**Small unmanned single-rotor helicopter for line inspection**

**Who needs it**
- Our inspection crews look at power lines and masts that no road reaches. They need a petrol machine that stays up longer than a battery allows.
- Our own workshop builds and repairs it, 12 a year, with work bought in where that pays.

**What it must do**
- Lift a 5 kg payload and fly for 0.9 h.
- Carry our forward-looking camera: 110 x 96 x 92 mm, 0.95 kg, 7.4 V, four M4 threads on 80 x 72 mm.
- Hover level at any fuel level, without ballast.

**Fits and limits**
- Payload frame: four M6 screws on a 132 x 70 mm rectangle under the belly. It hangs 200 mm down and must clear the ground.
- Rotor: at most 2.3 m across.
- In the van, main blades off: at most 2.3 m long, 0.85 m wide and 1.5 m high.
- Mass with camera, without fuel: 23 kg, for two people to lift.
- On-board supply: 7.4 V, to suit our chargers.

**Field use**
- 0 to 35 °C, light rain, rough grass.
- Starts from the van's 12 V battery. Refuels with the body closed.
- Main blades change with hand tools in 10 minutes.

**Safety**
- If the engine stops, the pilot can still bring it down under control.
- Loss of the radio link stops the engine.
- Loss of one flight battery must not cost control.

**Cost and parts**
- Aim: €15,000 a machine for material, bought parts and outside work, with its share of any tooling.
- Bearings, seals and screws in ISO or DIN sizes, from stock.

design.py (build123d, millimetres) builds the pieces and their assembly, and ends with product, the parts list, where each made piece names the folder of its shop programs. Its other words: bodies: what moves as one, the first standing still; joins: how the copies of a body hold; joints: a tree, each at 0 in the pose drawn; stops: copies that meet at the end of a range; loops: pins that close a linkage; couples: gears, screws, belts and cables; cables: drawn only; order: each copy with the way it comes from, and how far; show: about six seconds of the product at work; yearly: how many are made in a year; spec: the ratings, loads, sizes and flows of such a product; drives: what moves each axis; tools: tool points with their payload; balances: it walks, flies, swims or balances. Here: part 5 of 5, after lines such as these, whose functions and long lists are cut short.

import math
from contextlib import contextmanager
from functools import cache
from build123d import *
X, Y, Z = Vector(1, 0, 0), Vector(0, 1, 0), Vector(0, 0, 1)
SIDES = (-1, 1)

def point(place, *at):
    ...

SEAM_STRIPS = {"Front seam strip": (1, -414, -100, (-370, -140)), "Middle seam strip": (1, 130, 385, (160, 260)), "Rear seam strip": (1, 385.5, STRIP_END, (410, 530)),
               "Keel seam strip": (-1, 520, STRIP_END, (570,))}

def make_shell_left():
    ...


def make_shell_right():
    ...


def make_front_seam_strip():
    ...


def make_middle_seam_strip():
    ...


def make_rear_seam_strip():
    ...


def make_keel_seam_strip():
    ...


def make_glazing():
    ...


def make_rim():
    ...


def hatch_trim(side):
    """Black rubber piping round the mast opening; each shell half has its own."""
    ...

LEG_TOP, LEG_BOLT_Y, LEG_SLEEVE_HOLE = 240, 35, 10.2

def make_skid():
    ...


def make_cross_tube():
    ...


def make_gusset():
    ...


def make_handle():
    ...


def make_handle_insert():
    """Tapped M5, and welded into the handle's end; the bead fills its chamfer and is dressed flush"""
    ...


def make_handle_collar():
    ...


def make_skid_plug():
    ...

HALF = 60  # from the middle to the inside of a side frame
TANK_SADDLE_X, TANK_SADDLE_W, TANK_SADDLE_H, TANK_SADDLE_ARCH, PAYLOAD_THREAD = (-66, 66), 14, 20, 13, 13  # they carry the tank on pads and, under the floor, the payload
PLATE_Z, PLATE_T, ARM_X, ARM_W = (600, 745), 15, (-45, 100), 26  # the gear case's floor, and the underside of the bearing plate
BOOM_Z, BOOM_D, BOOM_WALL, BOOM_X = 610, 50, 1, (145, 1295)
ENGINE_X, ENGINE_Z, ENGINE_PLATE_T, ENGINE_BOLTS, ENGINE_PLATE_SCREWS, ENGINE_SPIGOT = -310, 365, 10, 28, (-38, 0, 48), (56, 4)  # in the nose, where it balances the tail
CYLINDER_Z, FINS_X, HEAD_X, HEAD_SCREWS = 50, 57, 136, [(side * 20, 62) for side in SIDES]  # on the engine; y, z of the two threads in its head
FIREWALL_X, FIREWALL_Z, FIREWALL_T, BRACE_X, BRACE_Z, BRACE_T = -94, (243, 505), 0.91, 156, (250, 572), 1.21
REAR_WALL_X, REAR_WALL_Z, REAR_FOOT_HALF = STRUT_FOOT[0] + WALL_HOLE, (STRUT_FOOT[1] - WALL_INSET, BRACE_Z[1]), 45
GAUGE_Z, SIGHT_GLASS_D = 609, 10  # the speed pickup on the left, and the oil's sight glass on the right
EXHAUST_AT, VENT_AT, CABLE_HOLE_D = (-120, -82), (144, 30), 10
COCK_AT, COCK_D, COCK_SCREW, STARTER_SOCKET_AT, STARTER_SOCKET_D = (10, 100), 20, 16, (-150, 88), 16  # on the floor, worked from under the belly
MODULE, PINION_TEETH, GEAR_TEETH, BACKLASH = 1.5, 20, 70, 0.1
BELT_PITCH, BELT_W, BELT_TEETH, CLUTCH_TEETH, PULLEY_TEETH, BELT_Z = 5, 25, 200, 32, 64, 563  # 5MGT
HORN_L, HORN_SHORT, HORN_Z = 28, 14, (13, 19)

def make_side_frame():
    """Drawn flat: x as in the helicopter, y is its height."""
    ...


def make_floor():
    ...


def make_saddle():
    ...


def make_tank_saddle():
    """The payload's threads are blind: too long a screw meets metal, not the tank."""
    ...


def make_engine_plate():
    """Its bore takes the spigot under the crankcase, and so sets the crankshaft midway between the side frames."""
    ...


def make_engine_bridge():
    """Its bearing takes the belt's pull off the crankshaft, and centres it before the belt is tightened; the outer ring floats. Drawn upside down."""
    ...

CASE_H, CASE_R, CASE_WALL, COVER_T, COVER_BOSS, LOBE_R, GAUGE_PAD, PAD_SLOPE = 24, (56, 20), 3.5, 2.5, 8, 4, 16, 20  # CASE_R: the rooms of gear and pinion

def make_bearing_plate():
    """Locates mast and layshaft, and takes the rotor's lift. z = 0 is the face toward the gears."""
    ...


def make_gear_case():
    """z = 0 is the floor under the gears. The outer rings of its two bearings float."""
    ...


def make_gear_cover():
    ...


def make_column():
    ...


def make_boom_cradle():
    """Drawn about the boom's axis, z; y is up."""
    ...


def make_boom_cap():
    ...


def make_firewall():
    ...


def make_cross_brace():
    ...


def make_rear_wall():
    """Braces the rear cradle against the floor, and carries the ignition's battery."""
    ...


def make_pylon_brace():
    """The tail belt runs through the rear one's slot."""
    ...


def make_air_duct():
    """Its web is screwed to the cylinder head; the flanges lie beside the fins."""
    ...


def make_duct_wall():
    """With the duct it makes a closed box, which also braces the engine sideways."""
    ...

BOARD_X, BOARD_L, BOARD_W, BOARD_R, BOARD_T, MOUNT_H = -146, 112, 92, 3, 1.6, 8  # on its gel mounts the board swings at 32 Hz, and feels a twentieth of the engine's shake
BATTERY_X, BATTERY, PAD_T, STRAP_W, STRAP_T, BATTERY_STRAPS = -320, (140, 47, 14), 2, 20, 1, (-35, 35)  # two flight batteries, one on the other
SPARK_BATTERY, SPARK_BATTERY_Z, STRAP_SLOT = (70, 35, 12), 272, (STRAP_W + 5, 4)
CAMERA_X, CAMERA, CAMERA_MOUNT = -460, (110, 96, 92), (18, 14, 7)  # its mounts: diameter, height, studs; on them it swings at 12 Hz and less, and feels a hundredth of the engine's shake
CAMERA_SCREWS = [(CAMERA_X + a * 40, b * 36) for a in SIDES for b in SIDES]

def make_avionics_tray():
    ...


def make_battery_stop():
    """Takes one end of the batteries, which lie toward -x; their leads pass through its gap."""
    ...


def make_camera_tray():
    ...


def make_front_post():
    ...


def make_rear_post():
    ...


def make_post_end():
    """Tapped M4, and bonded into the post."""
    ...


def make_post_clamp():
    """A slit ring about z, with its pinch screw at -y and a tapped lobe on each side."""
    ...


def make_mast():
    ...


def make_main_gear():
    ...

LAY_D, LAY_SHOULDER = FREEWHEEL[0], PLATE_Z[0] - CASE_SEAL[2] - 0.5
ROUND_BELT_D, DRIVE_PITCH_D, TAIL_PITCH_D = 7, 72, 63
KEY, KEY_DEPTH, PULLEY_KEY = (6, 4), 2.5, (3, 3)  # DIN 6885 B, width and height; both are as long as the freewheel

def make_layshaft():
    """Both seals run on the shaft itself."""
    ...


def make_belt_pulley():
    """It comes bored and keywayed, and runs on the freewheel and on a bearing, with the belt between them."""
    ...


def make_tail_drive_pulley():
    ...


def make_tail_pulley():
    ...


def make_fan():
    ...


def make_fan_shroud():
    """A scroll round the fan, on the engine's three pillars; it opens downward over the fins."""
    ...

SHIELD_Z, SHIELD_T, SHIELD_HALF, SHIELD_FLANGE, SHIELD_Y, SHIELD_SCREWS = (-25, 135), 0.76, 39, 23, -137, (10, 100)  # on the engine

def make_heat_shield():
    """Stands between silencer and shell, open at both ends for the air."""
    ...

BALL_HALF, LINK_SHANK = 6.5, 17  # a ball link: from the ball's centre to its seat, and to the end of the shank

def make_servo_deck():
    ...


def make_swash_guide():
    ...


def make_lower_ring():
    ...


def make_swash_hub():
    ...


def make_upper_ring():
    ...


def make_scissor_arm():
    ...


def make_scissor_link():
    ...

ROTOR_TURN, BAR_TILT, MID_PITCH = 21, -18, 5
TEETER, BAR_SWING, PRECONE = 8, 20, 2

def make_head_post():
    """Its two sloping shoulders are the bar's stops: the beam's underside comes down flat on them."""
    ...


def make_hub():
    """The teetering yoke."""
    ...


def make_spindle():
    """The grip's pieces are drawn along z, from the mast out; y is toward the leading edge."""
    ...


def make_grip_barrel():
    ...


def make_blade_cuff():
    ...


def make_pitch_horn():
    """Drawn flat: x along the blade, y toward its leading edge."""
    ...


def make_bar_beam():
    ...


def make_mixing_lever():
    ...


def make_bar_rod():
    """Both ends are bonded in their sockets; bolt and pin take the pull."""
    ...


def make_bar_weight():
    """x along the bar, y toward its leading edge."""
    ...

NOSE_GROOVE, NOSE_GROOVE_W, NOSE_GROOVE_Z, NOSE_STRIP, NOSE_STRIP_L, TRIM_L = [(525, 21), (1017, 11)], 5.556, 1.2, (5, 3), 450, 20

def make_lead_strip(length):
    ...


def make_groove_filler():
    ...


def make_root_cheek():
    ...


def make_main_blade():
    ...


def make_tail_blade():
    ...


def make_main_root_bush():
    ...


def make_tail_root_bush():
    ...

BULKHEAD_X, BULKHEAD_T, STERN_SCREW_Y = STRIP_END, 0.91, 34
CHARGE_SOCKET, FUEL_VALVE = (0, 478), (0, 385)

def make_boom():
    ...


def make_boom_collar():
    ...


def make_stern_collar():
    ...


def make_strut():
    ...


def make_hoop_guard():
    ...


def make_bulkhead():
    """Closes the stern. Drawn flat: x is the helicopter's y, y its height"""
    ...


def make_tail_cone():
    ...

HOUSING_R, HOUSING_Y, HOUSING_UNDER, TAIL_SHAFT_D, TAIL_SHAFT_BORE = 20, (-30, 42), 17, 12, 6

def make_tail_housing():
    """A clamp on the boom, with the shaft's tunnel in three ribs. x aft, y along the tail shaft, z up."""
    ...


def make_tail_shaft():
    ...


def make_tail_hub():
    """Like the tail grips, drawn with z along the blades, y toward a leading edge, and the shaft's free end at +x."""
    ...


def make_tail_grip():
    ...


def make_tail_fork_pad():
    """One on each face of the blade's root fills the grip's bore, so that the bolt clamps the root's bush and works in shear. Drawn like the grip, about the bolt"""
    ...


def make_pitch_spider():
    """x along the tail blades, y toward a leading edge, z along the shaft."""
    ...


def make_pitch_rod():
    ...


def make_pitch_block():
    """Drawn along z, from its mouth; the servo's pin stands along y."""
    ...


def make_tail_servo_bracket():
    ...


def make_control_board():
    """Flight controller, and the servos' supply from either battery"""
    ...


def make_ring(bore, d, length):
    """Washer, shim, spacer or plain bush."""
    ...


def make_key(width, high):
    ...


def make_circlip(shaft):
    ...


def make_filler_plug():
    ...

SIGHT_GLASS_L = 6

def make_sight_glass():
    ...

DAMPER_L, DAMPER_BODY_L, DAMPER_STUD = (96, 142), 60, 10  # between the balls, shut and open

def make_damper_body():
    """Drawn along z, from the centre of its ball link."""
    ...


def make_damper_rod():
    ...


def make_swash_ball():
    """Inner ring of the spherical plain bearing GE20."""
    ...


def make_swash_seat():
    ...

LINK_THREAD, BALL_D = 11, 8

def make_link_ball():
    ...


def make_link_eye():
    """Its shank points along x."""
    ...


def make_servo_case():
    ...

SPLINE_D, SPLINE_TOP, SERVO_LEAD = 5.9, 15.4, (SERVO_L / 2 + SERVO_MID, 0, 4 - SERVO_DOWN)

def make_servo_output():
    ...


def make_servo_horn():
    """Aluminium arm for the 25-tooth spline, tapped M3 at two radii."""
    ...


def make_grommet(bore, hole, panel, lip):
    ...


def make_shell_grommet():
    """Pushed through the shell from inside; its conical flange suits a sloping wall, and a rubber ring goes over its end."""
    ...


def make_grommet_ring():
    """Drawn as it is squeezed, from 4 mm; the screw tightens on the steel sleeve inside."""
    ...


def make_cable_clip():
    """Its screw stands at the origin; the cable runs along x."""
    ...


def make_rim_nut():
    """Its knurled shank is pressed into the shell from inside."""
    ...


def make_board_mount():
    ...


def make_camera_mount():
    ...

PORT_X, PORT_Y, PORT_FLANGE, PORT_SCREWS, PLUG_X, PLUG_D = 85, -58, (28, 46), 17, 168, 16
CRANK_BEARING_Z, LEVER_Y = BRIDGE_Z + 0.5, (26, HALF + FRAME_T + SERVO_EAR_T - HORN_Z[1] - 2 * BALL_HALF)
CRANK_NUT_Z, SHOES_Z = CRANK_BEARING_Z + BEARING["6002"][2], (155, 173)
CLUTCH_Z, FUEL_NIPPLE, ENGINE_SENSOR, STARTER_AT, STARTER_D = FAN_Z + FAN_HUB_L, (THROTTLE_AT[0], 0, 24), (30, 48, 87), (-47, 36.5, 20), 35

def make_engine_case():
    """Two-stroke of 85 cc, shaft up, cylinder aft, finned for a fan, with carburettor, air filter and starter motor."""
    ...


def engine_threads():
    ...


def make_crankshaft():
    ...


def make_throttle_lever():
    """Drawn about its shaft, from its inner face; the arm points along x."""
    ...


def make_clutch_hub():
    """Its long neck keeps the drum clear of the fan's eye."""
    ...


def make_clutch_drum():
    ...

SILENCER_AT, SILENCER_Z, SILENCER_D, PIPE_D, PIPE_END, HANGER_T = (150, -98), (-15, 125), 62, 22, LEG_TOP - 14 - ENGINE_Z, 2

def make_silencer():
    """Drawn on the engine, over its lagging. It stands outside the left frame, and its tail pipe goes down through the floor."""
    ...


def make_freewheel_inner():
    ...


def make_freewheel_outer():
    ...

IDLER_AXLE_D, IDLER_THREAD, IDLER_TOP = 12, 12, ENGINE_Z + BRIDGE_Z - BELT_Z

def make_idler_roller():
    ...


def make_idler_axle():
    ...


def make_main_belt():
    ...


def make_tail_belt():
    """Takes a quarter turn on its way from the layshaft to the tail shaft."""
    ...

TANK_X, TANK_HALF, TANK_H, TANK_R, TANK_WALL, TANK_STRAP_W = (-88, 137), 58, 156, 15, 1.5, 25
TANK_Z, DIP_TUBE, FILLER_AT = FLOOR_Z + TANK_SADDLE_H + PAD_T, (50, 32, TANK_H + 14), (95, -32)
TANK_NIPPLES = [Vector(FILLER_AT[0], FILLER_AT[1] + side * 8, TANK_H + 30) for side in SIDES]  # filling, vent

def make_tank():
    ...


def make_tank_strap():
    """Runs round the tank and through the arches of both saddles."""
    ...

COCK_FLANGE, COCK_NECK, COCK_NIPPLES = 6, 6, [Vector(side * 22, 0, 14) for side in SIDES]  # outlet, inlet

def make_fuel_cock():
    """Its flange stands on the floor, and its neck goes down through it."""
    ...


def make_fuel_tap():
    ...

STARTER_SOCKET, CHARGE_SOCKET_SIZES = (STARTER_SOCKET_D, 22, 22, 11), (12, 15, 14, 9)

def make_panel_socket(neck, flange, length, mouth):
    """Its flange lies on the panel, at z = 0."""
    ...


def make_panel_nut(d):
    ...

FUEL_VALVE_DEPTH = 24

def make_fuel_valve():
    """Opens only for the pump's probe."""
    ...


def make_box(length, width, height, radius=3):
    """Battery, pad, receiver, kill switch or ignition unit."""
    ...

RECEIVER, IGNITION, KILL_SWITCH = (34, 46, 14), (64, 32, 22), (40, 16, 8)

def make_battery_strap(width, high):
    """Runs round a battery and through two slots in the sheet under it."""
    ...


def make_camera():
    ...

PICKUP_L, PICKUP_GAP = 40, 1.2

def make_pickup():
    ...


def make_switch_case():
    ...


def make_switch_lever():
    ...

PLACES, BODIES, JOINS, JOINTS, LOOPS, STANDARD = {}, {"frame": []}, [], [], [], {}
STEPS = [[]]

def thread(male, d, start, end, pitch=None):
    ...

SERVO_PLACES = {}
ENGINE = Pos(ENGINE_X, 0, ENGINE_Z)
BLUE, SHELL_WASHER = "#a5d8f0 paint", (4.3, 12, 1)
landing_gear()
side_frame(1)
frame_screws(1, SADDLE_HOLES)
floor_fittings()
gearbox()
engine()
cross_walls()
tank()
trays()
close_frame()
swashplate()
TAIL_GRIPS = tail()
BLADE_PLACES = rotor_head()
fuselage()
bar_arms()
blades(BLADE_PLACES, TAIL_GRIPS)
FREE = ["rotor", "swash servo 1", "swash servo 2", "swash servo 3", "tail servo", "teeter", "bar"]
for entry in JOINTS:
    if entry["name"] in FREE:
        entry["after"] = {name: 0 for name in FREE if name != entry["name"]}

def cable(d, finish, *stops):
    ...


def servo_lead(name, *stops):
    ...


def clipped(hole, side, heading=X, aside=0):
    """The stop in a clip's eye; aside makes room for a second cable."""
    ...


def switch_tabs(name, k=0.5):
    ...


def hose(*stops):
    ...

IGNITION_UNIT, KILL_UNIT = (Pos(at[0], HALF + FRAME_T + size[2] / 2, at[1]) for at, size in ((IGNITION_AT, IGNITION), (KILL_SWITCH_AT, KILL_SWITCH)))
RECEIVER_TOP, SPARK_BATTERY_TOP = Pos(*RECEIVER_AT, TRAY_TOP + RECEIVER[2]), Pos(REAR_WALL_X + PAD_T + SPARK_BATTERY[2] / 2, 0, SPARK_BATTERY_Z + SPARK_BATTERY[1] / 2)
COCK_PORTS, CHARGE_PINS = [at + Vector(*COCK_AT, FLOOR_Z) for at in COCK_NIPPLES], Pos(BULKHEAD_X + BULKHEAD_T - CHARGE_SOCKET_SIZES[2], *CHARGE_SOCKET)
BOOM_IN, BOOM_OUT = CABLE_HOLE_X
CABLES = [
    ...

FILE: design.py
    servo_lead("swash servo 2", ((-120, 56, 672), (0, 1, 0.6)), clipped("pylon", 1), ((-45, 100, 745), (0.4, 0.4, 1)), ((-15, 122, 788), X)),
    servo_lead("swash servo 3", ((-124, -52, 678), (-0.1, -1, 0.4)), clipped("pylon", -1, aside=1.7), clipped("deck", -1), ((95, -78, 742), (1, 0, 0.2)), ((120, -66, 772), (0, 0.6, 1))),
    servo_lead("tail servo", ((-122, -54, 642), (0, -1, 0)), *[clipped(hole, -1, aside=-2.2) for hole in ("board", "boom")], ((BOOM_IN - 10, -58, 616), (0.8, 0.7, -0.2)),
               ((BOOM_IN, -32, BOOM_Z), Y), ((BOOM_IN, -18, BOOM_Z), Y), ((BOOM_IN + 30, 0, BOOM_Z), X), ((BOOM_OUT - 30, 0, BOOM_Z), X), ((BOOM_OUT, -18, BOOM_Z), -Y), ((BOOM_OUT, -34, BOOM_Z), -Y),
               ((1175, -48, 604), X), ((1252, -48, 604), X), ((1265, -60, 606), -Y)),
    cable(3, "red plastic", (point(SPARK_BATTERY_TOP, 0, -22, 0), Z), ((470, -8, 440), (0.5, 0, 1)), (switch_tabs("ignition switch", 1) - X * 25, X), (switch_tabs("ignition switch", 1), X)),
    cable(3, "black rubber", (point(SPARK_BATTERY_TOP, 0, -28, 0), Z), ((485, -6, 430), (0.7, 0, 1)), (point(CHARGE_PINS, -25, -2, 0), X), (point(CHARGE_PINS, 0, -2, 0), X)),
    cable(3, "red plastic", (switch_tabs("ignition switch", 0), -X), ((515, 12, 512), (-1, 0.4, -0.3)), ((440, 68, 470), (-1, 0, -0.3)), clipped("aft", 1, -X), clipped("middle", 1, -X), ((-85, 67, 480), (-1, 0, -0.3)),
          (point(KILL_UNIT, 3, 0, KILL_SWITCH[0] / 2), -Z)),
    cable(2.5, "orange plastic", (point(RECEIVER_TOP, 8, 16, 0), Z), ((-190, 64, 640), (1, 0.6, -0.2)), clipped("high", 1, -Z), ((-130, 68, 530), -Z), (point(KILL_UNIT, -3, 0, KILL_SWITCH[0] / 2), -Z)),
    cable(3, "red plastic", (point(KILL_UNIT, 0, 0, -KILL_SWITCH[0] / 2), -Z), (point(IGNITION_UNIT, 22, 0, IGNITION[1] / 2), -Z)),

    cable(5, "black rubber", (point(IGNITION_UNIT, -5, 0, IGNITION[1] / 2), Z), ((-148, 40, ENGINE_Z + CYLINDER_Z), -Y), (point(ENGINE, PLUG_X - 6, PLUG_D / 2, CYLINDER_Z), -Y)),
    cable(2.5, "grey plastic", (point(IGNITION_UNIT, -IGNITION[0] / 2, -3, 6), -X), ((-258, 68, 382), (-1, 0, 0.5)), ((-280, 50, 418), Z), (point(ENGINE, ENGINE_SENSOR), Z)),
    cable(7, "red plastic", ((*STARTER_SOCKET_AT, LEG_TOP + STARTER_SOCKET[2]), Z), ((-200, 88, 308), (-1, 0, 0.5)), ((-335, 92, 385), (-1, 0, 0.9)),
          (point(ENGINE, STARTER_AT[0], STARTER_AT[1] + STARTER_D / 2, 62), -Y)),
    hose((Vector(DIP_TUBE) + Z * TANK_Z, Z), ((68, 60, 461), (0.5, 1, 0)), ((82, 98, 410), -Z), ((68, 100, 295), -Z), (COCK_PORTS[1], -X)),
    hose((COCK_PORTS[0], -X), ((-90, 76, 290), (-1, -0.2, 0.4)), clipped("fuel", 1, -X), ((-250, 69, 318), (-1, 0, 0.1)), ((-295, 52, 330), (-1, -0.8, 0.2)), ((-355, 4, 337), -X),
         (point(ENGINE, Vector(FUEL_NIPPLE) - Z * 16), Z), (point(ENGINE, FUEL_NIPPLE), Z)),
    hose(((BULKHEAD_X - FUEL_VALVE_DEPTH, *FUEL_VALVE), -X), ((540, -14, 375), (-1, -0.3, -0.1)), ((REAR_WALL_X, -36, 364), -X), clipped("aft", -1, -X), ((BRACE_X, -36, 484), -X),
         (TANK_NIPPLES[0] + Z * TANK_Z, -Z)),
    hose((TANK_NIPPLES[1] + Z * TANK_Z, Z), ((120, 3, 484), (1, 1.1, 0)), ((*VENT_AT, 430), -Z), ((*VENT_AT, LEG_TOP - 8), -Z))]


def copies(name, shape=None):
    if shape is None:
        maker, sizes, _ = STANDARD[name]
        shape = maker(*sizes)
    return [place * shape for place in PLACES[name]]


if __name__ == "__main__":
    assembly = Compound(children=[
        *copies("Cross tube", make_cross_tube()),  # Cross tube
        *copies("Skid", make_skid()),  # Skid
        *copies("Gusset", make_gusset()),  # Gusset
        *copies("Handle collar", make_handle_collar()),  # Handle collar
        *copies("Handle", make_handle()),  # Handle
        *copies("Handle insert", make_handle_insert()),  # Handle insert
        *copies("Skid plug", make_skid_plug()),  # Skid plug
        *copies("Floor", make_floor()),  # Floor
        *copies("Cable grommet", make_grommet(7, CABLE_HOLE_D, BOOM_WALL, 2)),  # Cable grommet
        *copies("Saddle", make_saddle()),  # Saddle
        *copies("Tank saddle", make_tank_saddle()),  # Tank saddle
        *copies("Tank pad", make_box(TANK_SADDLE_W, 2 * (TANK_HALF - TANK_R), PAD_T)),  # Tank pad
        *copies("Starter socket", make_panel_socket(*STARTER_SOCKET)),  # Starter socket
        *copies("Panel nut", make_panel_nut(STARTER_SOCKET_D)),  # Panel nut
        *copies("Side frame", make_side_frame()),  # Side frame
        *copies("Front post", make_front_post()),  # Front post
        *copies("Rear post", make_rear_post()),  # Rear post
        *copies("Post end", make_post_end()),  # Post end
        *copies("Post clamp", make_post_clamp()),  # Post clamp
        *copies("Cable clip", make_cable_clip()),  # Cable clip
        *copies("Servo case", make_servo_case()),  # Servo case
        *copies("Servo output", make_servo_output()),  # Servo output
        *copies("Servo horn", make_servo_horn()),  # Servo horn
        *copies("Bearing plate", make_bearing_plate()),  # Bearing plate
        *copies("Gear case", make_gear_case()),  # Gear case
        *copies("Gear cover", make_gear_cover()),  # Gear cover
        *copies("Filler plug", make_filler_plug()),  # Filler plug
        *copies("Sight glass", make_sight_glass()),  # Sight glass
        *copies("Mast", make_mast()),  # Mast
        *copies("Main gear", make_main_gear()),  # Main gear
        *copies("Layshaft", make_layshaft()),  # Layshaft
        *copies("Tail drive pulley", make_tail_drive_pulley()),  # Tail drive pulley
        *copies("Column", make_column()),  # Column
        *copies("Layshaft key", make_key(*KEY)),  # Layshaft key
        *copies("Freewheel inner race", make_freewheel_inner()),  # Freewheel inner race
        *copies("Freewheel outer race", make_freewheel_outer()),  # Freewheel outer race
        *copies("Pulley key", make_key(*PULLEY_KEY)),  # Pulley key
        *copies("Belt pulley", make_belt_pulley()),  # Belt pulley
        *copies("Layshaft circlip", make_circlip(LAY_D)),  # Layshaft circlip
        *copies("Engine plate", make_engine_plate()),  # Engine plate
        *copies("Engine case", make_engine_case()),  # Engine case
        *copies("Crankshaft", make_crankshaft()),  # Crankshaft
        *copies("Throttle lever", make_throttle_lever()),  # Throttle lever
        *copies("Fan", make_fan()),  # Fan
        *copies("Fan shroud", make_fan_shroud()),  # Fan shroud
        *copies("Air duct", make_air_duct()),  # Air duct
        *copies("Duct wall", make_duct_wall()),  # Duct wall
        *copies("Clutch hub", make_clutch_hub()),  # Clutch hub
        *copies("Clutch drum", make_clutch_drum()),  # Clutch drum
        *copies("Main belt", make_main_belt()),  # Main belt
        *copies("Engine bridge", make_engine_bridge()),  # Engine bridge
        *copies("Idler axle", make_idler_axle()),  # Idler axle
        *copies("Idler roller", make_idler_roller()),  # Idler roller
        *copies("Firewall", make_firewall()),  # Firewall
        *copies("Cross brace", make_cross_brace()),  # Cross brace
        *copies("Pylon brace", make_pylon_brace()),  # Pylon brace
        *copies("Rear wall", make_rear_wall()),  # Rear wall
        *copies("Link eye", make_link_eye()),  # Link eye
        *copies("Link ball", make_link_ball()),  # Link ball
        *copies("Fuel tank", make_tank()),  # Fuel tank
        *copies("Fuel cock", make_fuel_cock()),  # Fuel cock
        *copies("Fuel tap", make_fuel_tap()),  # Fuel tap
        *copies("Tank strap", make_tank_strap()),  # Tank strap
        *copies("Boom cradle", make_boom_cradle()),  # Boom cradle
        *copies("Avionics tray", make_avionics_tray()),  # Avionics tray
        *copies("Board mount", make_board_mount()),  # Board mount
        *copies("Battery stop", make_battery_stop()),  # Battery stop
        *copies("Control board", make_control_board()),  # Control board
        *copies("Receiver", make_box(*RECEIVER)),  # Receiver
        *copies("Battery pad", make_box(*BATTERY[:2], PAD_T)),  # Battery pad
        *copies("Camera tray", make_camera_tray()),  # Camera tray
        *copies("Speed pickup", make_pickup()),  # Speed pickup
        *copies("Silencer", make_silencer()),  # Silencer
        *copies("Heat shield", make_heat_shield()),  # Heat shield
        *copies("Ignition unit", make_box(*IGNITION)),  # Ignition unit
        *copies("Kill switch", make_box(*KILL_SWITCH)),  # Kill switch
        *copies("Ignition battery", make_box(*SPARK_BATTERY)),  # Ignition battery
        *copies("Ignition battery pad", make_box(*SPARK_BATTERY[:2], PAD_T)),  # Ignition battery pad
        *copies("Ignition battery strap", make_battery_strap(*SPARK_BATTERY[1:])),  # Ignition battery strap
        *copies("Camera", make_camera()),  # Camera
        *copies("Camera mount", make_camera_mount()),  # Camera mount
        *copies("Battery", make_box(*BATTERY)),  # Battery
        *copies("Battery strap", make_battery_strap(BATTERY[1], 2 * BATTERY[2])),  # Battery strap
        *copies("Servo deck", make_servo_deck()),  # Servo deck
        *copies("Lower ring", make_lower_ring()),  # Lower ring
        *copies("Swash hub", make_swash_hub()),  # Swash hub
        *copies("Swash ball", make_swash_ball()),  # Swash ball
        *copies("Swash seat", make_swash_seat()),  # Swash seat
        *copies("Upper ring", make_upper_ring()),  # Upper ring
        *copies("Swash guide", make_swash_guide()),  # Swash guide
        *copies("Boom", make_boom()),  # Boom
        *copies("Bulkhead", make_bulkhead()),  # Bulkhead
        *copies("Stern collar", make_stern_collar()),  # Stern collar
        *copies("Switch case", make_switch_case()),  # Switch case
        *copies("Switch lever", make_switch_lever()),  # Switch lever
        *copies("Fuel valve", make_fuel_valve()),  # Fuel valve
        *copies("Charge socket", make_panel_socket(*CHARGE_SOCKET_SIZES)),  # Charge socket
        *copies("Boom collar", make_boom_collar()),  # Boom collar
        *copies("Tail housing", make_tail_housing()),  # Tail housing
        *copies("Tail shaft", make_tail_shaft()),  # Tail shaft
        *copies("Circlip", make_circlip(TAIL_SHAFT_D)),  # Circlip
        *copies("Tail pulley", make_tail_pulley()),  # Tail pulley
        *copies("Tail hub", make_tail_hub()),  # Tail hub
        *copies("Tail grip", make_tail_grip()),  # Tail grip
        *copies("Tail servo bracket", make_tail_servo_bracket()),  # Tail servo bracket
        *copies("Pitch block", make_pitch_block()),  # Pitch block
        *copies("Pitch rod", make_pitch_rod()),  # Pitch rod
        *copies("Pitch spider", make_pitch_spider()),  # Pitch spider
        *copies("Tail cone", make_tail_cone()),  # Tail cone
        *copies("Strut", make_strut()),  # Strut
        *copies("Hoop guard", make_hoop_guard()),  # Hoop guard
        *copies("Boom cap", make_boom_cap()),  # Boom cap
        *copies("Tail belt", make_tail_belt()),  # Tail belt
        *copies("Head post", make_head_post()),  # Head post
        *copies("Scissor link", make_scissor_link()),  # Scissor link
        *copies("Scissor arm", make_scissor_arm()),  # Scissor arm
        *copies("Hub", make_hub()),  # Hub
        *copies("Grip barrel", make_grip_barrel()),  # Grip barrel
        *copies("Spindle", make_spindle()),  # Spindle
        *copies("Blade cuff", make_blade_cuff()),  # Blade cuff
        *copies("Pitch horn", make_pitch_horn()),  # Pitch horn
        *copies("Bar beam", make_bar_beam()),  # Bar beam
        *copies("Damper body", make_damper_body()),  # Damper body
        *copies("Damper rod", make_damper_rod()),  # Damper rod
        *copies("Mixing lever", make_mixing_lever()),  # Mixing lever
        *copies("Shell left", make_shell_left()),  # Shell left
        *copies("Shell grommet", make_shell_grommet()),  # Shell grommet
        *copies("Left hatch trim", hatch_trim(-1)),  # Left hatch trim
        *copies("Rim nut", make_rim_nut()),  # Rim nut
        *copies("Front seam strip", make_front_seam_strip()),  # Front seam strip
        *copies("Middle seam strip", make_middle_seam_strip()),  # Middle seam strip
        *copies("Rear seam strip", make_rear_seam_strip()),  # Rear seam strip
        *copies("Keel seam strip", make_keel_seam_strip()),  # Keel seam strip
        *copies("Grommet ring", make_grommet_ring()),  # Grommet ring
        *copies("Shell washer", make_ring(*SHELL_WASHER)),  # Shell washer
        *copies("Shell right", make_shell_right()),  # Shell right
        *copies("Right hatch trim", hatch_trim(1)),  # Right hatch trim
        *copies("Rim", make_rim()),  # Rim
        *copies("Glazing", make_glazing()),  # Glazing
        *copies("Bar rod", make_bar_rod()),  # Bar rod
        *copies("Bar weight", make_bar_weight()),  # Bar weight
        *copies("Main blade", make_main_blade()),  # Main blade
        *copies("Root cheek", make_root_cheek()),  # Root cheek
        *copies("Nose strip", make_lead_strip(NOSE_STRIP_L)),  # Nose strip
        *copies("Trim weight", make_lead_strip(TRIM_L)),  # Trim weight
        *copies("Groove filler", make_groove_filler()),  # Groove filler
        *copies("Main root bush", make_main_root_bush()),  # Main root bush
        *copies("Tail blade", make_tail_blade()),  # Tail blade
        *copies("Tail root bush", make_tail_root_bush()),  # Tail root bush
        *copies("Tail fork pad", make_tail_fork_pad()),  # Tail fork pad
        *copies("Bearing 6001 inner ring"),  # Bearing 6001 inner ring
        *copies("Bearing 6001 outer ring"),  # Bearing 6001 outer ring
        *copies("Bearing 6002 inner ring"),  # Bearing 6002 inner ring
        *copies("Bearing 6002 outer ring"),  # Bearing 6002 outer ring
        *copies("Bearing 6004 inner ring"),  # Bearing 6004 inner ring
        *copies("Bearing 6004 outer ring"),  # Bearing 6004 outer ring
        *copies("Bearing 624 inner ring"),  # Bearing 624 inner ring
        *copies("Bearing 624 outer ring"),  # Bearing 624 outer ring
        *copies("Bearing 6804 inner ring"),  # Bearing 6804 inner ring
        *copies("Bearing 6804 outer ring"),  # Bearing 6804 outer ring
        *copies("Bearing 6810 inner ring"),  # Bearing 6810 inner ring
        *copies("Bearing 6810 outer ring"),  # Bearing 6810 outer ring
        *copies("Bearing 688 inner ring"),  # Bearing 688 inner ring
        *copies("Bearing 688 outer ring"),  # Bearing 688 outer ring
        *copies("Bearing 6901 inner ring"),  # Bearing 6901 inner ring
        *copies("Bearing 6901 outer ring"),  # Bearing 6901 outer ring
        *copies("Bearing 6904 inner ring"),  # Bearing 6904 inner ring
        *copies("Bearing 6904 outer ring"),  # Bearing 6904 outer ring
        *copies("Bearing 698 inner ring"),  # Bearing 698 inner ring
        *copies("Bearing 698 outer ring"),  # Bearing 698 outer ring
        *copies("Button screw M4x10"),  # Button screw M4x10
        *copies("Button screw M4x10, thread lock"),  # Button screw M4x10, thread lock
        *copies("Button screw M4x16, nylon patch"),  # Button screw M4x16, nylon patch
        *copies("Button screw M4x6, all-metal locking thread"),  # Button screw M4x6, all-metal locking thread
        *copies("Button screw M4x8, nylon patch"),  # Button screw M4x8, nylon patch
        *copies("Button screw M4x8, thread lock"),  # Button screw M4x8, thread lock
        *copies("Button screw M5x12, thread lock"),  # Button screw M5x12, thread lock
        *copies("Button screw M5x40, thread lock"),  # Button screw M5x40, thread lock
        *copies("Cap screw M3x10"),  # Cap screw M3x10
        *copies("Cap screw M3x12"),  # Cap screw M3x12
        *copies("Cap screw M3x12, thread lock"),  # Cap screw M3x12, thread lock
        *copies("Cap screw M3x18, thread lock"),  # Cap screw M3x18, thread lock
        *copies("Cap screw M3x20, thread lock"),  # Cap screw M3x20, thread lock
        *copies("Cap screw M3x25, thread lock"),  # Cap screw M3x25, thread lock
        *copies("Cap screw M3x5, thread lock"),  # Cap screw M3x5, thread lock
        *copies("Cap screw M3x6, thread lock"),  # Cap screw M3x6, thread lock
        *copies("Cap screw M3x8, thread lock"),  # Cap screw M3x8, thread lock
        *copies("Cap screw M4x12, thread lock"),  # Cap screw M4x12, thread lock
        *copies("Cap screw M4x16, thread lock"),  # Cap screw M4x16, thread lock
        *copies("Cap screw M4x40, thread lock"),  # Cap screw M4x40, thread lock
        *copies("Cap screw M5x12, thread lock"),  # Cap screw M5x12, thread lock
        *copies("Cap screw M5x16, all-metal locking thread"),  # Cap screw M5x16, all-metal locking thread
        *copies("Cap screw M5x16, thread lock"),  # Cap screw M5x16, thread lock
        *copies("Cap screw M5x20, thread lock"),  # Cap screw M5x20, thread lock
        *copies("Cap screw M5x25"),  # Cap screw M5x25
        *copies("Cap screw M5x30"),  # Cap screw M5x30
        *copies("Cap screw M6x12, thread lock"),  # Cap screw M6x12, thread lock
        *copies("Cap screw M6x20, thread lock"),  # Cap screw M6x20, thread lock
        *copies("Cap screw M6x40, thread lock"),  # Cap screw M6x40, thread lock
        *copies("Cap screw M8x20, thread lock"),  # Cap screw M8x20, thread lock
        *copies("Clinch nut M4"),  # Clinch nut M4
        *copies("Clinch nut M5"),  # Clinch nut M5
        *copies("Crush sleeve 6.6 x 10 x 23.5"),  # Crush sleeve 6.6 x 10 x 23.5
        *copies("Dowel pin 3x60"),  # Dowel pin 3x60
        *copies("Dowel pin 3x8"),  # Dowel pin 3x8
        *copies("End washer 4.3 x 12 x 1"),  # End washer 4.3 x 12 x 1
        *copies("End washer 5.3 x 14 x 1.5"),  # End washer 5.3 x 14 x 1.5
        *copies("End washer 8.4 x 20 x 3"),  # End washer 8.4 x 20 x 3
        *copies("Flanged bush 5x7x4"),  # Flanged bush 5x7x4
        *copies("Flanged bush 8x10x9.5"),  # Flanged bush 8x10x9.5
        *copies("Hexagon screw M4x40, thread lock"),  # Hexagon screw M4x40, thread lock
        *copies("Hexagon screw M6x20, thread lock"),  # Hexagon screw M6x20, thread lock
        *copies("Lock nut M3"),  # Lock nut M3
        *copies("Lock nut M4"),  # Lock nut M4
        *copies("Lock nut M5"),  # Lock nut M5
        *copies("Lock nut M6"),  # Lock nut M6
        *copies("Set screw M4x6, thread lock"),  # Set screw M4x6, thread lock
        *copies("Shaft seal 18x28x7"),  # Shaft seal 18x28x7
        *copies("Shaft seal 25x37x5"),  # Shaft seal 25x37x5
        *copies("Shaft seal 35x47x7"),  # Shaft seal 35x47x7
        *copies("Shim ring 12 x 16 x 0.5"),  # Shim ring 12 x 16 x 0.5
        *copies("Shoulder screw 4x6, thread lock"),  # Shoulder screw 4x6, thread lock
        *copies("Shoulder screw 5x10, thread lock"),  # Shoulder screw 5x10, thread lock
        *copies("Shoulder screw 5x20, thread lock"),  # Shoulder screw 5x20, thread lock
        *copies("Shoulder screw 6x30, thread lock"),  # Shoulder screw 6x30, thread lock
        *copies("Shoulder screw 8x30, thread lock"),  # Shoulder screw 8x30, thread lock
        *copies("Shoulder screw 8x50, thread lock"),  # Shoulder screw 8x50, thread lock
        *copies("Spacer sleeve 15 x 20 x 7"),  # Spacer sleeve 15 x 20 x 7
        *copies("Spacer sleeve 16 x 20 x 3"),  # Spacer sleeve 16 x 20 x 3
        *copies("Spacer sleeve 20 x 24 x 7.5"),  # Spacer sleeve 20 x 24 x 7.5
        *copies("Spacer sleeve 4.2 x 5 x 8"),  # Spacer sleeve 4.2 x 5 x 8
        *copies("Spacer sleeve 8 x 10 x 8"),  # Spacer sleeve 8 x 10 x 8
        *copies("Spacer sleeve 8 x 11 x 1.5"),  # Spacer sleeve 8 x 11 x 1.5
        *copies("Spacer sleeve 8 x 11 x 2.5"),  # Spacer sleeve 8 x 11 x 2.5
        *copies("Spring pin 3x14"),  # Spring pin 3x14
        *copies("Spring pin 4x24"),  # Spring pin 4x24
        *copies("Support washer 15 x 25 x 2"),  # Support washer 15 x 25 x 2
        *copies("Thin nut M10x1, thread lock"),  # Thin nut M10x1, thread lock
        *copies("Thin nut M12x1, thread lock"),  # Thin nut M12x1, thread lock
        *copies("Thin nut M8x1, thread lock"),  # Thin nut M8x1, thread lock
        *copies("Threaded rod M4x16"),  # Threaded rod M4x16
        *copies("Threaded rod M4x175"),  # Threaded rod M4x175
        *copies("Threaded rod M4x25"),  # Threaded rod M4x25
        *copies("Threaded rod M4x40"),  # Threaded rod M4x40
        *copies("Threaded rod M4x60"),  # Threaded rod M4x60
        *copies("Threaded rod M4x65"),  # Threaded rod M4x65
        *copies("Threaded rod M4x90"),  # Threaded rod M4x90
        *copies("Thrust bearing 51102 runner"),  # Thrust bearing 51102 runner
        *copies("Thrust bearing 51102 seat"),  # Thrust bearing 51102 seat
        *copies("Thrust bearing F8-16M runner"),  # Thrust bearing F8-16M runner
        *copies("Thrust bearing F8-16M seat"),  # Thrust bearing F8-16M seat
        *copies("Washer M10"),  # Washer M10
        *copies("Washer M3"),  # Washer M3
        *copies("Washer M4"),  # Washer M4
        *copies("Washer M5"),  # Washer M5
        *copies("Washer M6"),  # Washer M6
        *copies("Washer M8"),  # Washer M8
    ])


def made(name, material, finish, **words):
    return {name: {"folder": name.lower().replace(" ", "_"), "material": material, "finish": finish, **words}}


def bought(what, *parts, **words):
    """parts: name, material, finish, grams."""
    return {name: {"bought": what, "material": material, "finish": finish, "grams": grams, **words, **(more[0] if more else {})} for name, material, finish, grams, *more in parts}


def female(d, at, along, depth, pitch=None):
    return thread(False, d, at, Vector(at) + along * depth, pitch)


AL, HARD_AL, SHEET, ALLOY = "aluminium 6061-T6", "aluminium 7075-T6", "aluminium 5052-H32", "alloy steel 42CrMo4"
PALE, RED, WHITE = "#c4e3f0 paint", "#d8391e paint", "white paint"
BARE, DARK, BLACKENED = "aluminium", "#2e3033 anodised aluminium", "blackened steel"
SERVO = "hobby servo standard 65 g, digital, splash-proof, position sensing by potentiometer, 7.4 V, 3.2 N m, 0.12 s per 60 degrees"
ENGINE_NAME = "two-stroke petrol engine 85 cc, motor with carburettor and 12 V electric starter, 6.8 kW at 8750 rpm"
ROTOR_RPM = 1250
FLIGHT = [(90, 0, 0, 0, 0, 0, -BAR_TILT, 30), (250, 22, 22, 22, 16, 0, -BAR_TILT, 36), (410, -12, 14, 14, 6, 5, -BAR_TILT, 30), (570, 0, -14, 14, -16, -5, -BAR_TILT, 20), (720, 0, 0, 0, 0, 0, 0, 0)]

product = {
    "name": "Small unmanned single-rotor helicopter",
    "yearly": 12,
    "pieces": {
        **made("Shell left", "ASA", BLUE, inside="black plastic"), **made("Shell right", "ASA", BLUE, inside="black plastic"),
        **made("Glazing", "acrylic", "clear"), **made("Rim", "ASA", "#c3c5c2 paint"),
        **{name: words for strip in SEAM_STRIPS for name, words in made(strip, "PA12", "dark grey plastic").items()},
        **made("Skid", AL, PALE), **made("Cross tube", AL, PALE), **made("Gusset", SHEET, RED), **made("Handle", AL, RED), **made("Handle insert", AL, RED), **made("Handle collar", AL, RED),
        **made("Floor", SHEET, BARE), **made("Saddle", AL, BARE), **made("Tank saddle", AL, BARE), **made("Side frame", SHEET, DARK),
        **made("Front post", AL, BARE), **made("Rear post", AL, BARE), **made("Post end", AL, BARE), **made("Post clamp", AL, BARE),
        **made("Engine plate", AL, BARE), **made("Bearing plate", AL, BARE), **made("Column", AL, BARE), **made("Boom cradle", AL, BARE), **made("Boom cap", AL, BARE),
        **made("Gear case", AL, BARE, threads=[female(d, (0, side * HALF, GAUGE_Z - PLATE_Z[0]), Y * -side, HALF - CASE_R[0], 1) for side, d in zip(SIDES, (8, SIGHT_GLASS_D))]),
        **made("Gear cover", AL, BARE), **made("Engine bridge", AL, BARE), **made("Firewall", SHEET, BARE), **made("Cross brace", SHEET, BARE),
        **made("Pylon brace", SHEET, BARE), **made("Rear wall", SHEET, BARE), **made("Air duct", SHEET, BARE), **made("Duct wall", SHEET, BARE),
        **made("Avionics tray", SHEET, DARK), **made("Camera tray", SHEET, DARK), **made("Battery stop", "PA12", "dark grey plastic"), **made("Control board", "FR4", "green plastic"),
        **made("Mast", ALLOY, BLACKENED), **made("Main gear", ALLOY, BLACKENED), **made("Layshaft", ALLOY, BLACKENED),
        **made("Tail drive pulley", AL, BARE), **made("Fan", AL, BARE), **made("Fan shroud", "PA12", "dark grey plastic"), **made("Heat shield", SHEET, BARE),
        **made("Servo deck", SHEET, DARK), **made("Swash guide", SHEET, DARK), **made("Lower ring", HARD_AL, DARK), **made("Swash hub", HARD_AL, DARK),
        **made("Upper ring", HARD_AL, DARK),
        **made("Scissor arm", HARD_AL, DARK), **made("Scissor link", HARD_AL, DARK),
        **made("Head post", HARD_AL, DARK), **made("Hub", HARD_AL, DARK), **made("Spindle", ALLOY, BLACKENED), **made("Grip barrel", HARD_AL, DARK), **made("Blade cuff", HARD_AL, WHITE),
        **made("Pitch horn", HARD_AL, BARE), **made("Mixing lever", HARD_AL, DARK),
        **made("Bar beam", HARD_AL, BARE), **made("Bar rod", ALLOY, BLACKENED), **made("Bar weight", HARD_AL, DARK),
        **made("Main blade", "spruce", WHITE), **made("Root cheek", SHEET, WHITE), **made("Main root bush", HARD_AL, BARE), **made("Tail blade", "ash", WHITE), **made("Tail root bush", HARD_AL, BARE),
        **made("Boom", AL, PALE), **made("Boom collar", AL, DARK), **made("Stern collar", AL, DARK), **made("Bulkhead", SHEET, BLUE), **made("Strut", AL, PALE), **made("Hoop guard", AL, "grey paint"),
        **made("Tail cone", "PA12", "dark grey plastic"), **made("Tail housing", AL, PALE), **made("Tail shaft", ALLOY, BLACKENED), **made("Tail pulley", AL, DARK), **made("Tail hub", ALLOY, BLACKENED),
        **made("Tail grip", HARD_AL, BARE), **made("Pitch spider", HARD_AL, BARE), **made("Pitch rod", "stainless steel 303", "stainless steel"), **made("Pitch block", HARD_AL, DARK),
        **made("Tail servo bracket", SHEET, DARK), **made("Tail fork pad", HARD_AL, BARE),
        **bought(ENGINE_NAME, ("Engine case", "aluminium", "cast aluminium", 2650, {"threads": [female(*hole) for hole in engine_threads()]}),
                 ("Crankshaft", "steel", "steel", 280, {"threads": [thread(True, 10, Z * (CRANK_NUT_Z - 0.5), Z * (CRANK_NUT_Z + 10), 1)]}),
                 ("Throttle lever", "steel", "zinc steel", 12, {"threads": [female(3, X * HORN_L, Z, LEVER_Y[1] - LEVER_Y[0])]})),
        **bought("silencer for 85 cc two-stroke, can and pipes lagged with 3 mm of silica felt under foil",
                 ("Silencer", "stainless steel", "stainless steel", 430, {"threads": [female(4, (SILENCER_AT[0], SHIELD_Y + SHIELD_T, z), Y, 6.5) for z in SHIELD_SCREWS]})),
        **bought("timing pulley 5MGT, 64 teeth, for a belt 25 wide, two flanges, finish bored 47 with keyway and 32", ("Belt pulley", "aluminium", BARE, 165)),
        **bought("back idler 40 x 28 on two sealed ball bearings, axle tapped M6", ("Idler roller", "aluminium", BARE, 48), ("Idler axle", "steel", "steel", 22, {"threads": [female(6, Z * IDLER_TOP, -Z, IDLER_THREAD)]})),
        **bought("oil sight glass M10 x 1, thread coated with sealant", ("Sight glass", "aluminium", BARE, 3, {"threads": [thread(True, SIGHT_GLASS_D, (0, 0, 0), Z * -SIGHT_GLASS_L, 1)]})),
        **bought("vented oil filler plug M8", ("Filler plug", "aluminium", BARE, 3, {"threads": [thread(True, 8, (0, 0, 0), Z * -7)]})),
        **bought("oil damper 13 N s/m, stroke 46, M4 at both ends", ("Damper body", "aluminium", DARK, 16, {"threads": [thread(True, 4, Z * LINK_SHANK, Z * (LINK_SHANK - DAMPER_STUD))]}),
                 ("Damper rod", "stainless steel", "stainless steel", 7, {"threads": [thread(True, 4, Z * LINK_SHANK, Z * (LINK_SHANK - DAMPER_STUD))]})),
        **bought("centrifugal clutch 78 mm, bore 15, with flanged pulley 5MGT, 32 teeth", ("Clutch hub", "steel", "steel", 330), ("Clutch drum", "steel", BLACKENED, 330)),
        **bought("sprag freewheel CSK20 PP, 20 x 47 x 14, with ball bearing, keyways in both rings, 50 N m", ("Freewheel inner race", "steel", "steel", 35), ("Freewheel outer race", "steel", "steel", 75)),
        **bought("timing belt 5MGT, 25 wide, 1000 long, 14 kW on 32 teeth at 8750 rpm", ("Main belt", "rubber", "black rubber", 102)),
        **bought("round drive belt 7 mm, endless, with a wound cord, 90 N at 1% stretch", ("Tail belt", "TPU", "black rubber", 115)),
        **bought("key with square ends 6 x 4 x 14, DIN 6885", ("Layshaft key", "steel", "steel", 2.6)), **bought("key with square ends 3 x 3 x 14, DIN 6885", ("Pulley key", "steel", "steel", 1)),
        **bought("lead strip 5 x 3, 450 long", ("Nose strip", "lead", "steel", 77)), **bought("lead strip 5 x 3, 20 long", ("Trim weight", "lead", "steel", 3.4)),
        **bought("epoxy resin filler", ("Groove filler", "resin", WHITE, 7)),
        **bought("shaft circlip DIN 471 12 x 1, groove 11.5 x 1.1", ("Circlip", "spring steel", BLACKENED, 0.5)),
        **bought("shaft circlip DIN 471 20 x 1.2, groove 19 x 1.3", ("Layshaft circlip", "spring steel", BLACKENED, 1.3)),
        **bought("spherical plain bearing GE20, PTFE lined, 20 x 35 x 16", ("Swash ball", "steel", "steel", 34), ("Swash seat", "steel", "steel", 31)),
        **bought("ball link M4, ball 8 with bore 3", ("Link eye", "pa6, glass-filled", "black plastic", 1.2, {"threads": [female(4, X * LINK_SHANK, -X, LINK_THREAD)]}), ("Link ball", "steel", "steel", 2.2)),
        **bought(SERVO, ("Servo case", "pa6, glass-filled", "black plastic", 63.8), ("Servo output", "steel", "steel", 1.2, {"threads": [female(3, Z * SPLINE_TOP, -Z, 5)]})),
        **bought("servo horn, 25 teeth, tapped M3", ("Servo horn", "aluminium", BARE, 5, {"threads": [female(3, (x, 0, HORN_Z[1]), -Z, HORN_Z[1] - HORN_Z[0]) for x in (HORN_SHORT, HORN_L)]})),
        **bought("fuel tank 3.8 L with dip tube, and nipples for filling and vent", ("Fuel tank", "HDPE", "#e8e6dc plastic", 240)),
        **bought("fuel cock for a panel, with two hose nipples", ("Fuel cock", "aluminium", BARE, 26, {"threads": [female(3, X * side * COCK_SCREW, Z, COCK_FLANGE) for side in SIDES]}), ("Fuel tap", "brass", "brass", 22)),
        **bought("keyed two-pole panel socket M16 x 1, 12 V 60 A", ("Starter socket", "plastic", "black plastic", 14, {"threads": [thread(True, STARTER_SOCKET_D, (0, 0, 0), Z * -STARTER_SOCKET[2], 1)]})),
        **bought("panel nut M16 x 1", ("Panel nut", "brass", "chrome", 2.8, {"threads": [female(STARTER_SOCKET_D, (0, 0, 0), Z, 3, 1)]})),
        **bought("keyed six-pole panel socket M12 x 1, 24 V 3 A", ("Charge socket", "plastic", "black plastic", 6, {"threads": [thread(True, 12, (0, 0, 0), Z * -CHARGE_SOCKET_SIZES[2], 1)]})),
        **bought("self-closing fuel filler valve, panel mount M10 x 1", ("Fuel valve", "brass", "brass", 16, {"threads": [thread(True, 10, Z * 0.5, Z * 8, 1)]})),
        **bought("hook and loop strap 25 wide", ("Tank strap", "fabric", "black fabric", 14), flexible=True), **bought("hook and loop strap 20 wide", ("Battery strap", "fabric", "black fabric", 3), flexible=True),
        **bought("short hook and loop strap 20 wide", ("Ignition battery strap", "fabric", "black fabric", 2), flexible=True),
        **bought("LiPo battery 7.4 V 2.5 Ah, 20 A, with protection circuit, balancer and thermistor", ("Battery", "plastic", "blue plastic", 150)),
        **bought("LiPo battery 7.4 V 1 Ah with protection circuit, balancer and thermistor", ("Ignition battery", "plastic", "blue plastic", 55)),
        **bought("self-adhesive foam pad 140 x 47 x 2", ("Battery pad", "foam", "black rubber", 1)), **bought("foam pad 70 x 35 x 2, adhesive on both sides", ("Ignition battery pad", "foam", "black rubber", 0.4)),
        **bought("self-adhesive rubber strip 86 x 14 x 2", ("Tank pad", "rubber NBR", "black rubber", 3)),
        **bought("radio receiver 2.4 GHz, serial bus and one servo output, with fail-safe", ("Receiver", "plastic", "black plastic", 18)),
        **bought("opto-coupled ignition kill switch for a servo output, 7.4 V 2 A, open without a pulse", ("Kill switch", "plastic", "black plastic", 12)),
        **bought("capacitor discharge ignition unit 7.4 V 0.6 A", ("Ignition unit", "aluminium", "dark grey paint", 120)),
        **bought("video camera with transmitter 7.4 V 6 W", ("Camera", "aluminium", "black paint", 950, {"threads": [female(4, (x - CAMERA_X, y, 0), Z, 9) for x, y in CAMERA_SCREWS]})),
        **bought("silicone gel mount 18 x 14, two studs M4, 1.3 N/mm", ("Camera mount", "steel and bonded silicone", "light grey rubber", 7,
                 {"threads": [thread(True, 4, Z * z, Z * (z + side * CAMERA_MOUNT[2])) for z, side in zip((0, CAMERA_MOUNT[1]), SIDES)]})),
        **bought("Hall gear-tooth speed sensor M8 x 1, 5 to 24 V, thread coated with sealant", ("Speed pickup", "stainless steel", "stainless steel", 14, {"threads": [thread(True, 8, (0, 0, 0), Z * PICKUP_L, 1)]})),
        **bought("panel toggle switch, bush M12 x 1, on-off, 20 A 28 V", ("Switch case", "thermoset plastic", "black plastic", 21, {"threads": [thread(True, 12, Z * 0.5, Z * 12, 1)]}), ("Switch lever", "brass", "chrome", 3.5)),

        **bought("silicone gel mount 8 x 8 M3, stud and tapped hole, 1 N/mm", ("Board mount", "steel and bonded silicone", "light grey rubber", 1.5, {"threads": [thread(True, 3, (0, 0, 0), Z * -6), female(3, Z * MOUNT_H, -Z, 4.2)]})),
        **bought("rubber mounting bush, flanged, for a 7 mm hole", ("Shell grommet", "silicone", "light grey rubber", 0.5)),
        **bought("rubber ring 8 x 12 x 4", ("Grommet ring", "silicone", "light grey rubber", 0.3)), **bought("large washer ISO 7093, 4.3 x 12 x 1", ("Shell washer", "steel", BLUE, 0.8)),
        **bought("nylon P-clip 8 mm", ("Cable clip", "PA6", "black plastic", 0.7)),
        **bought("rubber grommet for a 10 mm hole, 10 x 7, 1 mm panel", ("Cable grommet", "rubber EPDM", "black rubber", 0.6)),
        **bought("broaching nut M4 for plastic sheet, knurled shank 6.4", ("Rim nut", "stainless steel", "stainless steel", 1.3, {"threads": [female(4, Z * -1.5, Z, 4.5)]})),
        **bought("rubber edge piping 7 mm, left length", ("Left hatch trim", "rubber EPDM", "black rubber", 14)),
        **bought("rubber edge piping 7 mm, right length", ("Right hatch trim", "rubber EPDM", "black rubber", 14)),
        **bought("tube plug for 25 x 1.5", ("Skid plug", "rubber EPDM", "dark grey rubber", 3.5)),
        **{name: words for name, (maker, sizes, words) in STANDARD.items()}},
    "bodies": BODIES,
    "joins": JOINS,
    "joints": JOINTS,
    "loops": LOOPS,
    "stops": [*[{"joint": "teeter", "at": side * TEETER, "between": ["Hub-1", "Head post-1"]} for side in SIDES],
              *[{"joint": "bar", "at": side * BAR_SWING - BAR_TILT, "between": ["Bar beam-1", "Head post-1"]} for side in SIDES]],
    "couples": [{"follows": "layshaft", "drive": "rotor", "ratio": -GEAR_TEETH / PINION_TEETH, "between": ["Layshaft-1", "Main gear-1"]},
                {"follows": "crank", "drive": "layshaft", "ratio": PULLEY_TEETH / CLUTCH_TEETH, "between": ["Clutch drum-1", "Belt pulley-1"], "belt": "Main belt-1"},
                {"follows": "idler", "drive": "layshaft", "between": ["Idler roller-1", "Belt pulley-1"], "belt": "Main belt-1", "crossed": True},
                {"follows": "tail rotor", "drive": "layshaft", "ratio": -DRIVE_PITCH_D / TAIL_PITCH_D, "between": ["Tail pulley-1", "Tail drive pulley-1"], "belt": "Tail belt-1"}],
    # A hover with fuel and payload takes 35 N m at the mast, the bar's drag included, and 5.4 kW with tail rotor, fan and losses; full throttle leaves the mast 44 N m.
    "drives": [{"joint": "rotor", "by": ["Engine case-1", "Crankshaft-1"], "rated": 36, "peak": 44, "speed": ROTOR_RPM * 6},
               *[{"joint": name, "by": [f"Servo case-{k + 1}", f"Servo output-{k + 1}"], "rated": 1.1, "peak": 3.2, "speed": 500} for k, name in enumerate(SERVO_PLACES)]],
    # It balances within 15 mm of the mast as it stands, with any fuel; the payload hangs under the mast, from the four blind M6 threads of the tank saddles.
    "tools": [{"on": "Tank saddle-1", "at": [0, 0, LEG_TOP], "payload_kg": 5}],
    "balances": True,
    # Supply: two batteries 7.4 V 2.5 Ah, each -> XT60 plug -> 20 A fuse -> XT60 plug and its own master switch (20 A, 1.5 mm2 cores) -> ideal diode -> the 7.4 V rail.
    #   Either one alone bears the 16.5 A of all servos stalled; they share 3 A in flight, and the controller watches both.
    # 7.4 V rail: three swash servos, the tail servo and the throttle servo (3 A each when stalled), each by its own three-core lead with the controller's pulse;
    #   receiver (serial bus), camera (0.8 A) and speed pickup, each by its own lead. Every lead has its own resettable fuse, so that a short in one leaves the others running.
    # Ignition, with no wire in common with the board: its own battery 7.4 V 1 Ah -> ignition switch -> kill switch -> ignition unit (0.6 A) -> spark plug; its pick-up sits under the engine's backplate.
    #   The kill switch takes the receiver's own pulse through an opto-coupler. It, the hand switch or a loss of the radio stops the engine; the freewheel lets the rotor run on, and the servos keep their supply.
    # 3.3 V rail: regulator on the board, 60 mA, for the controller and its gyros.
    # Charging: socket on the stern, two poles a battery (8.4 V 2 A); the flight batteries' go through fuses on the board.
    # Starting: the ground crew's 12 V lead, with its push button -> socket under the belly -> starter motor (60 A).
    # The yellow hoses take petrol from the valve on the stern to the tank and from its dip tube through the cock to the carburettor, and vent the tank under the floor.
    "cables": CABLES,
    "order": STEPS[0],
    "show": [{"move": dict(zip([*FREE, "throttle"], row)), "seconds": 1.2, "steady": True} for row in FLIGHT],
    "spec": {"grams": 23000, "volts": 7.4, "run_hours": 0.9},
}
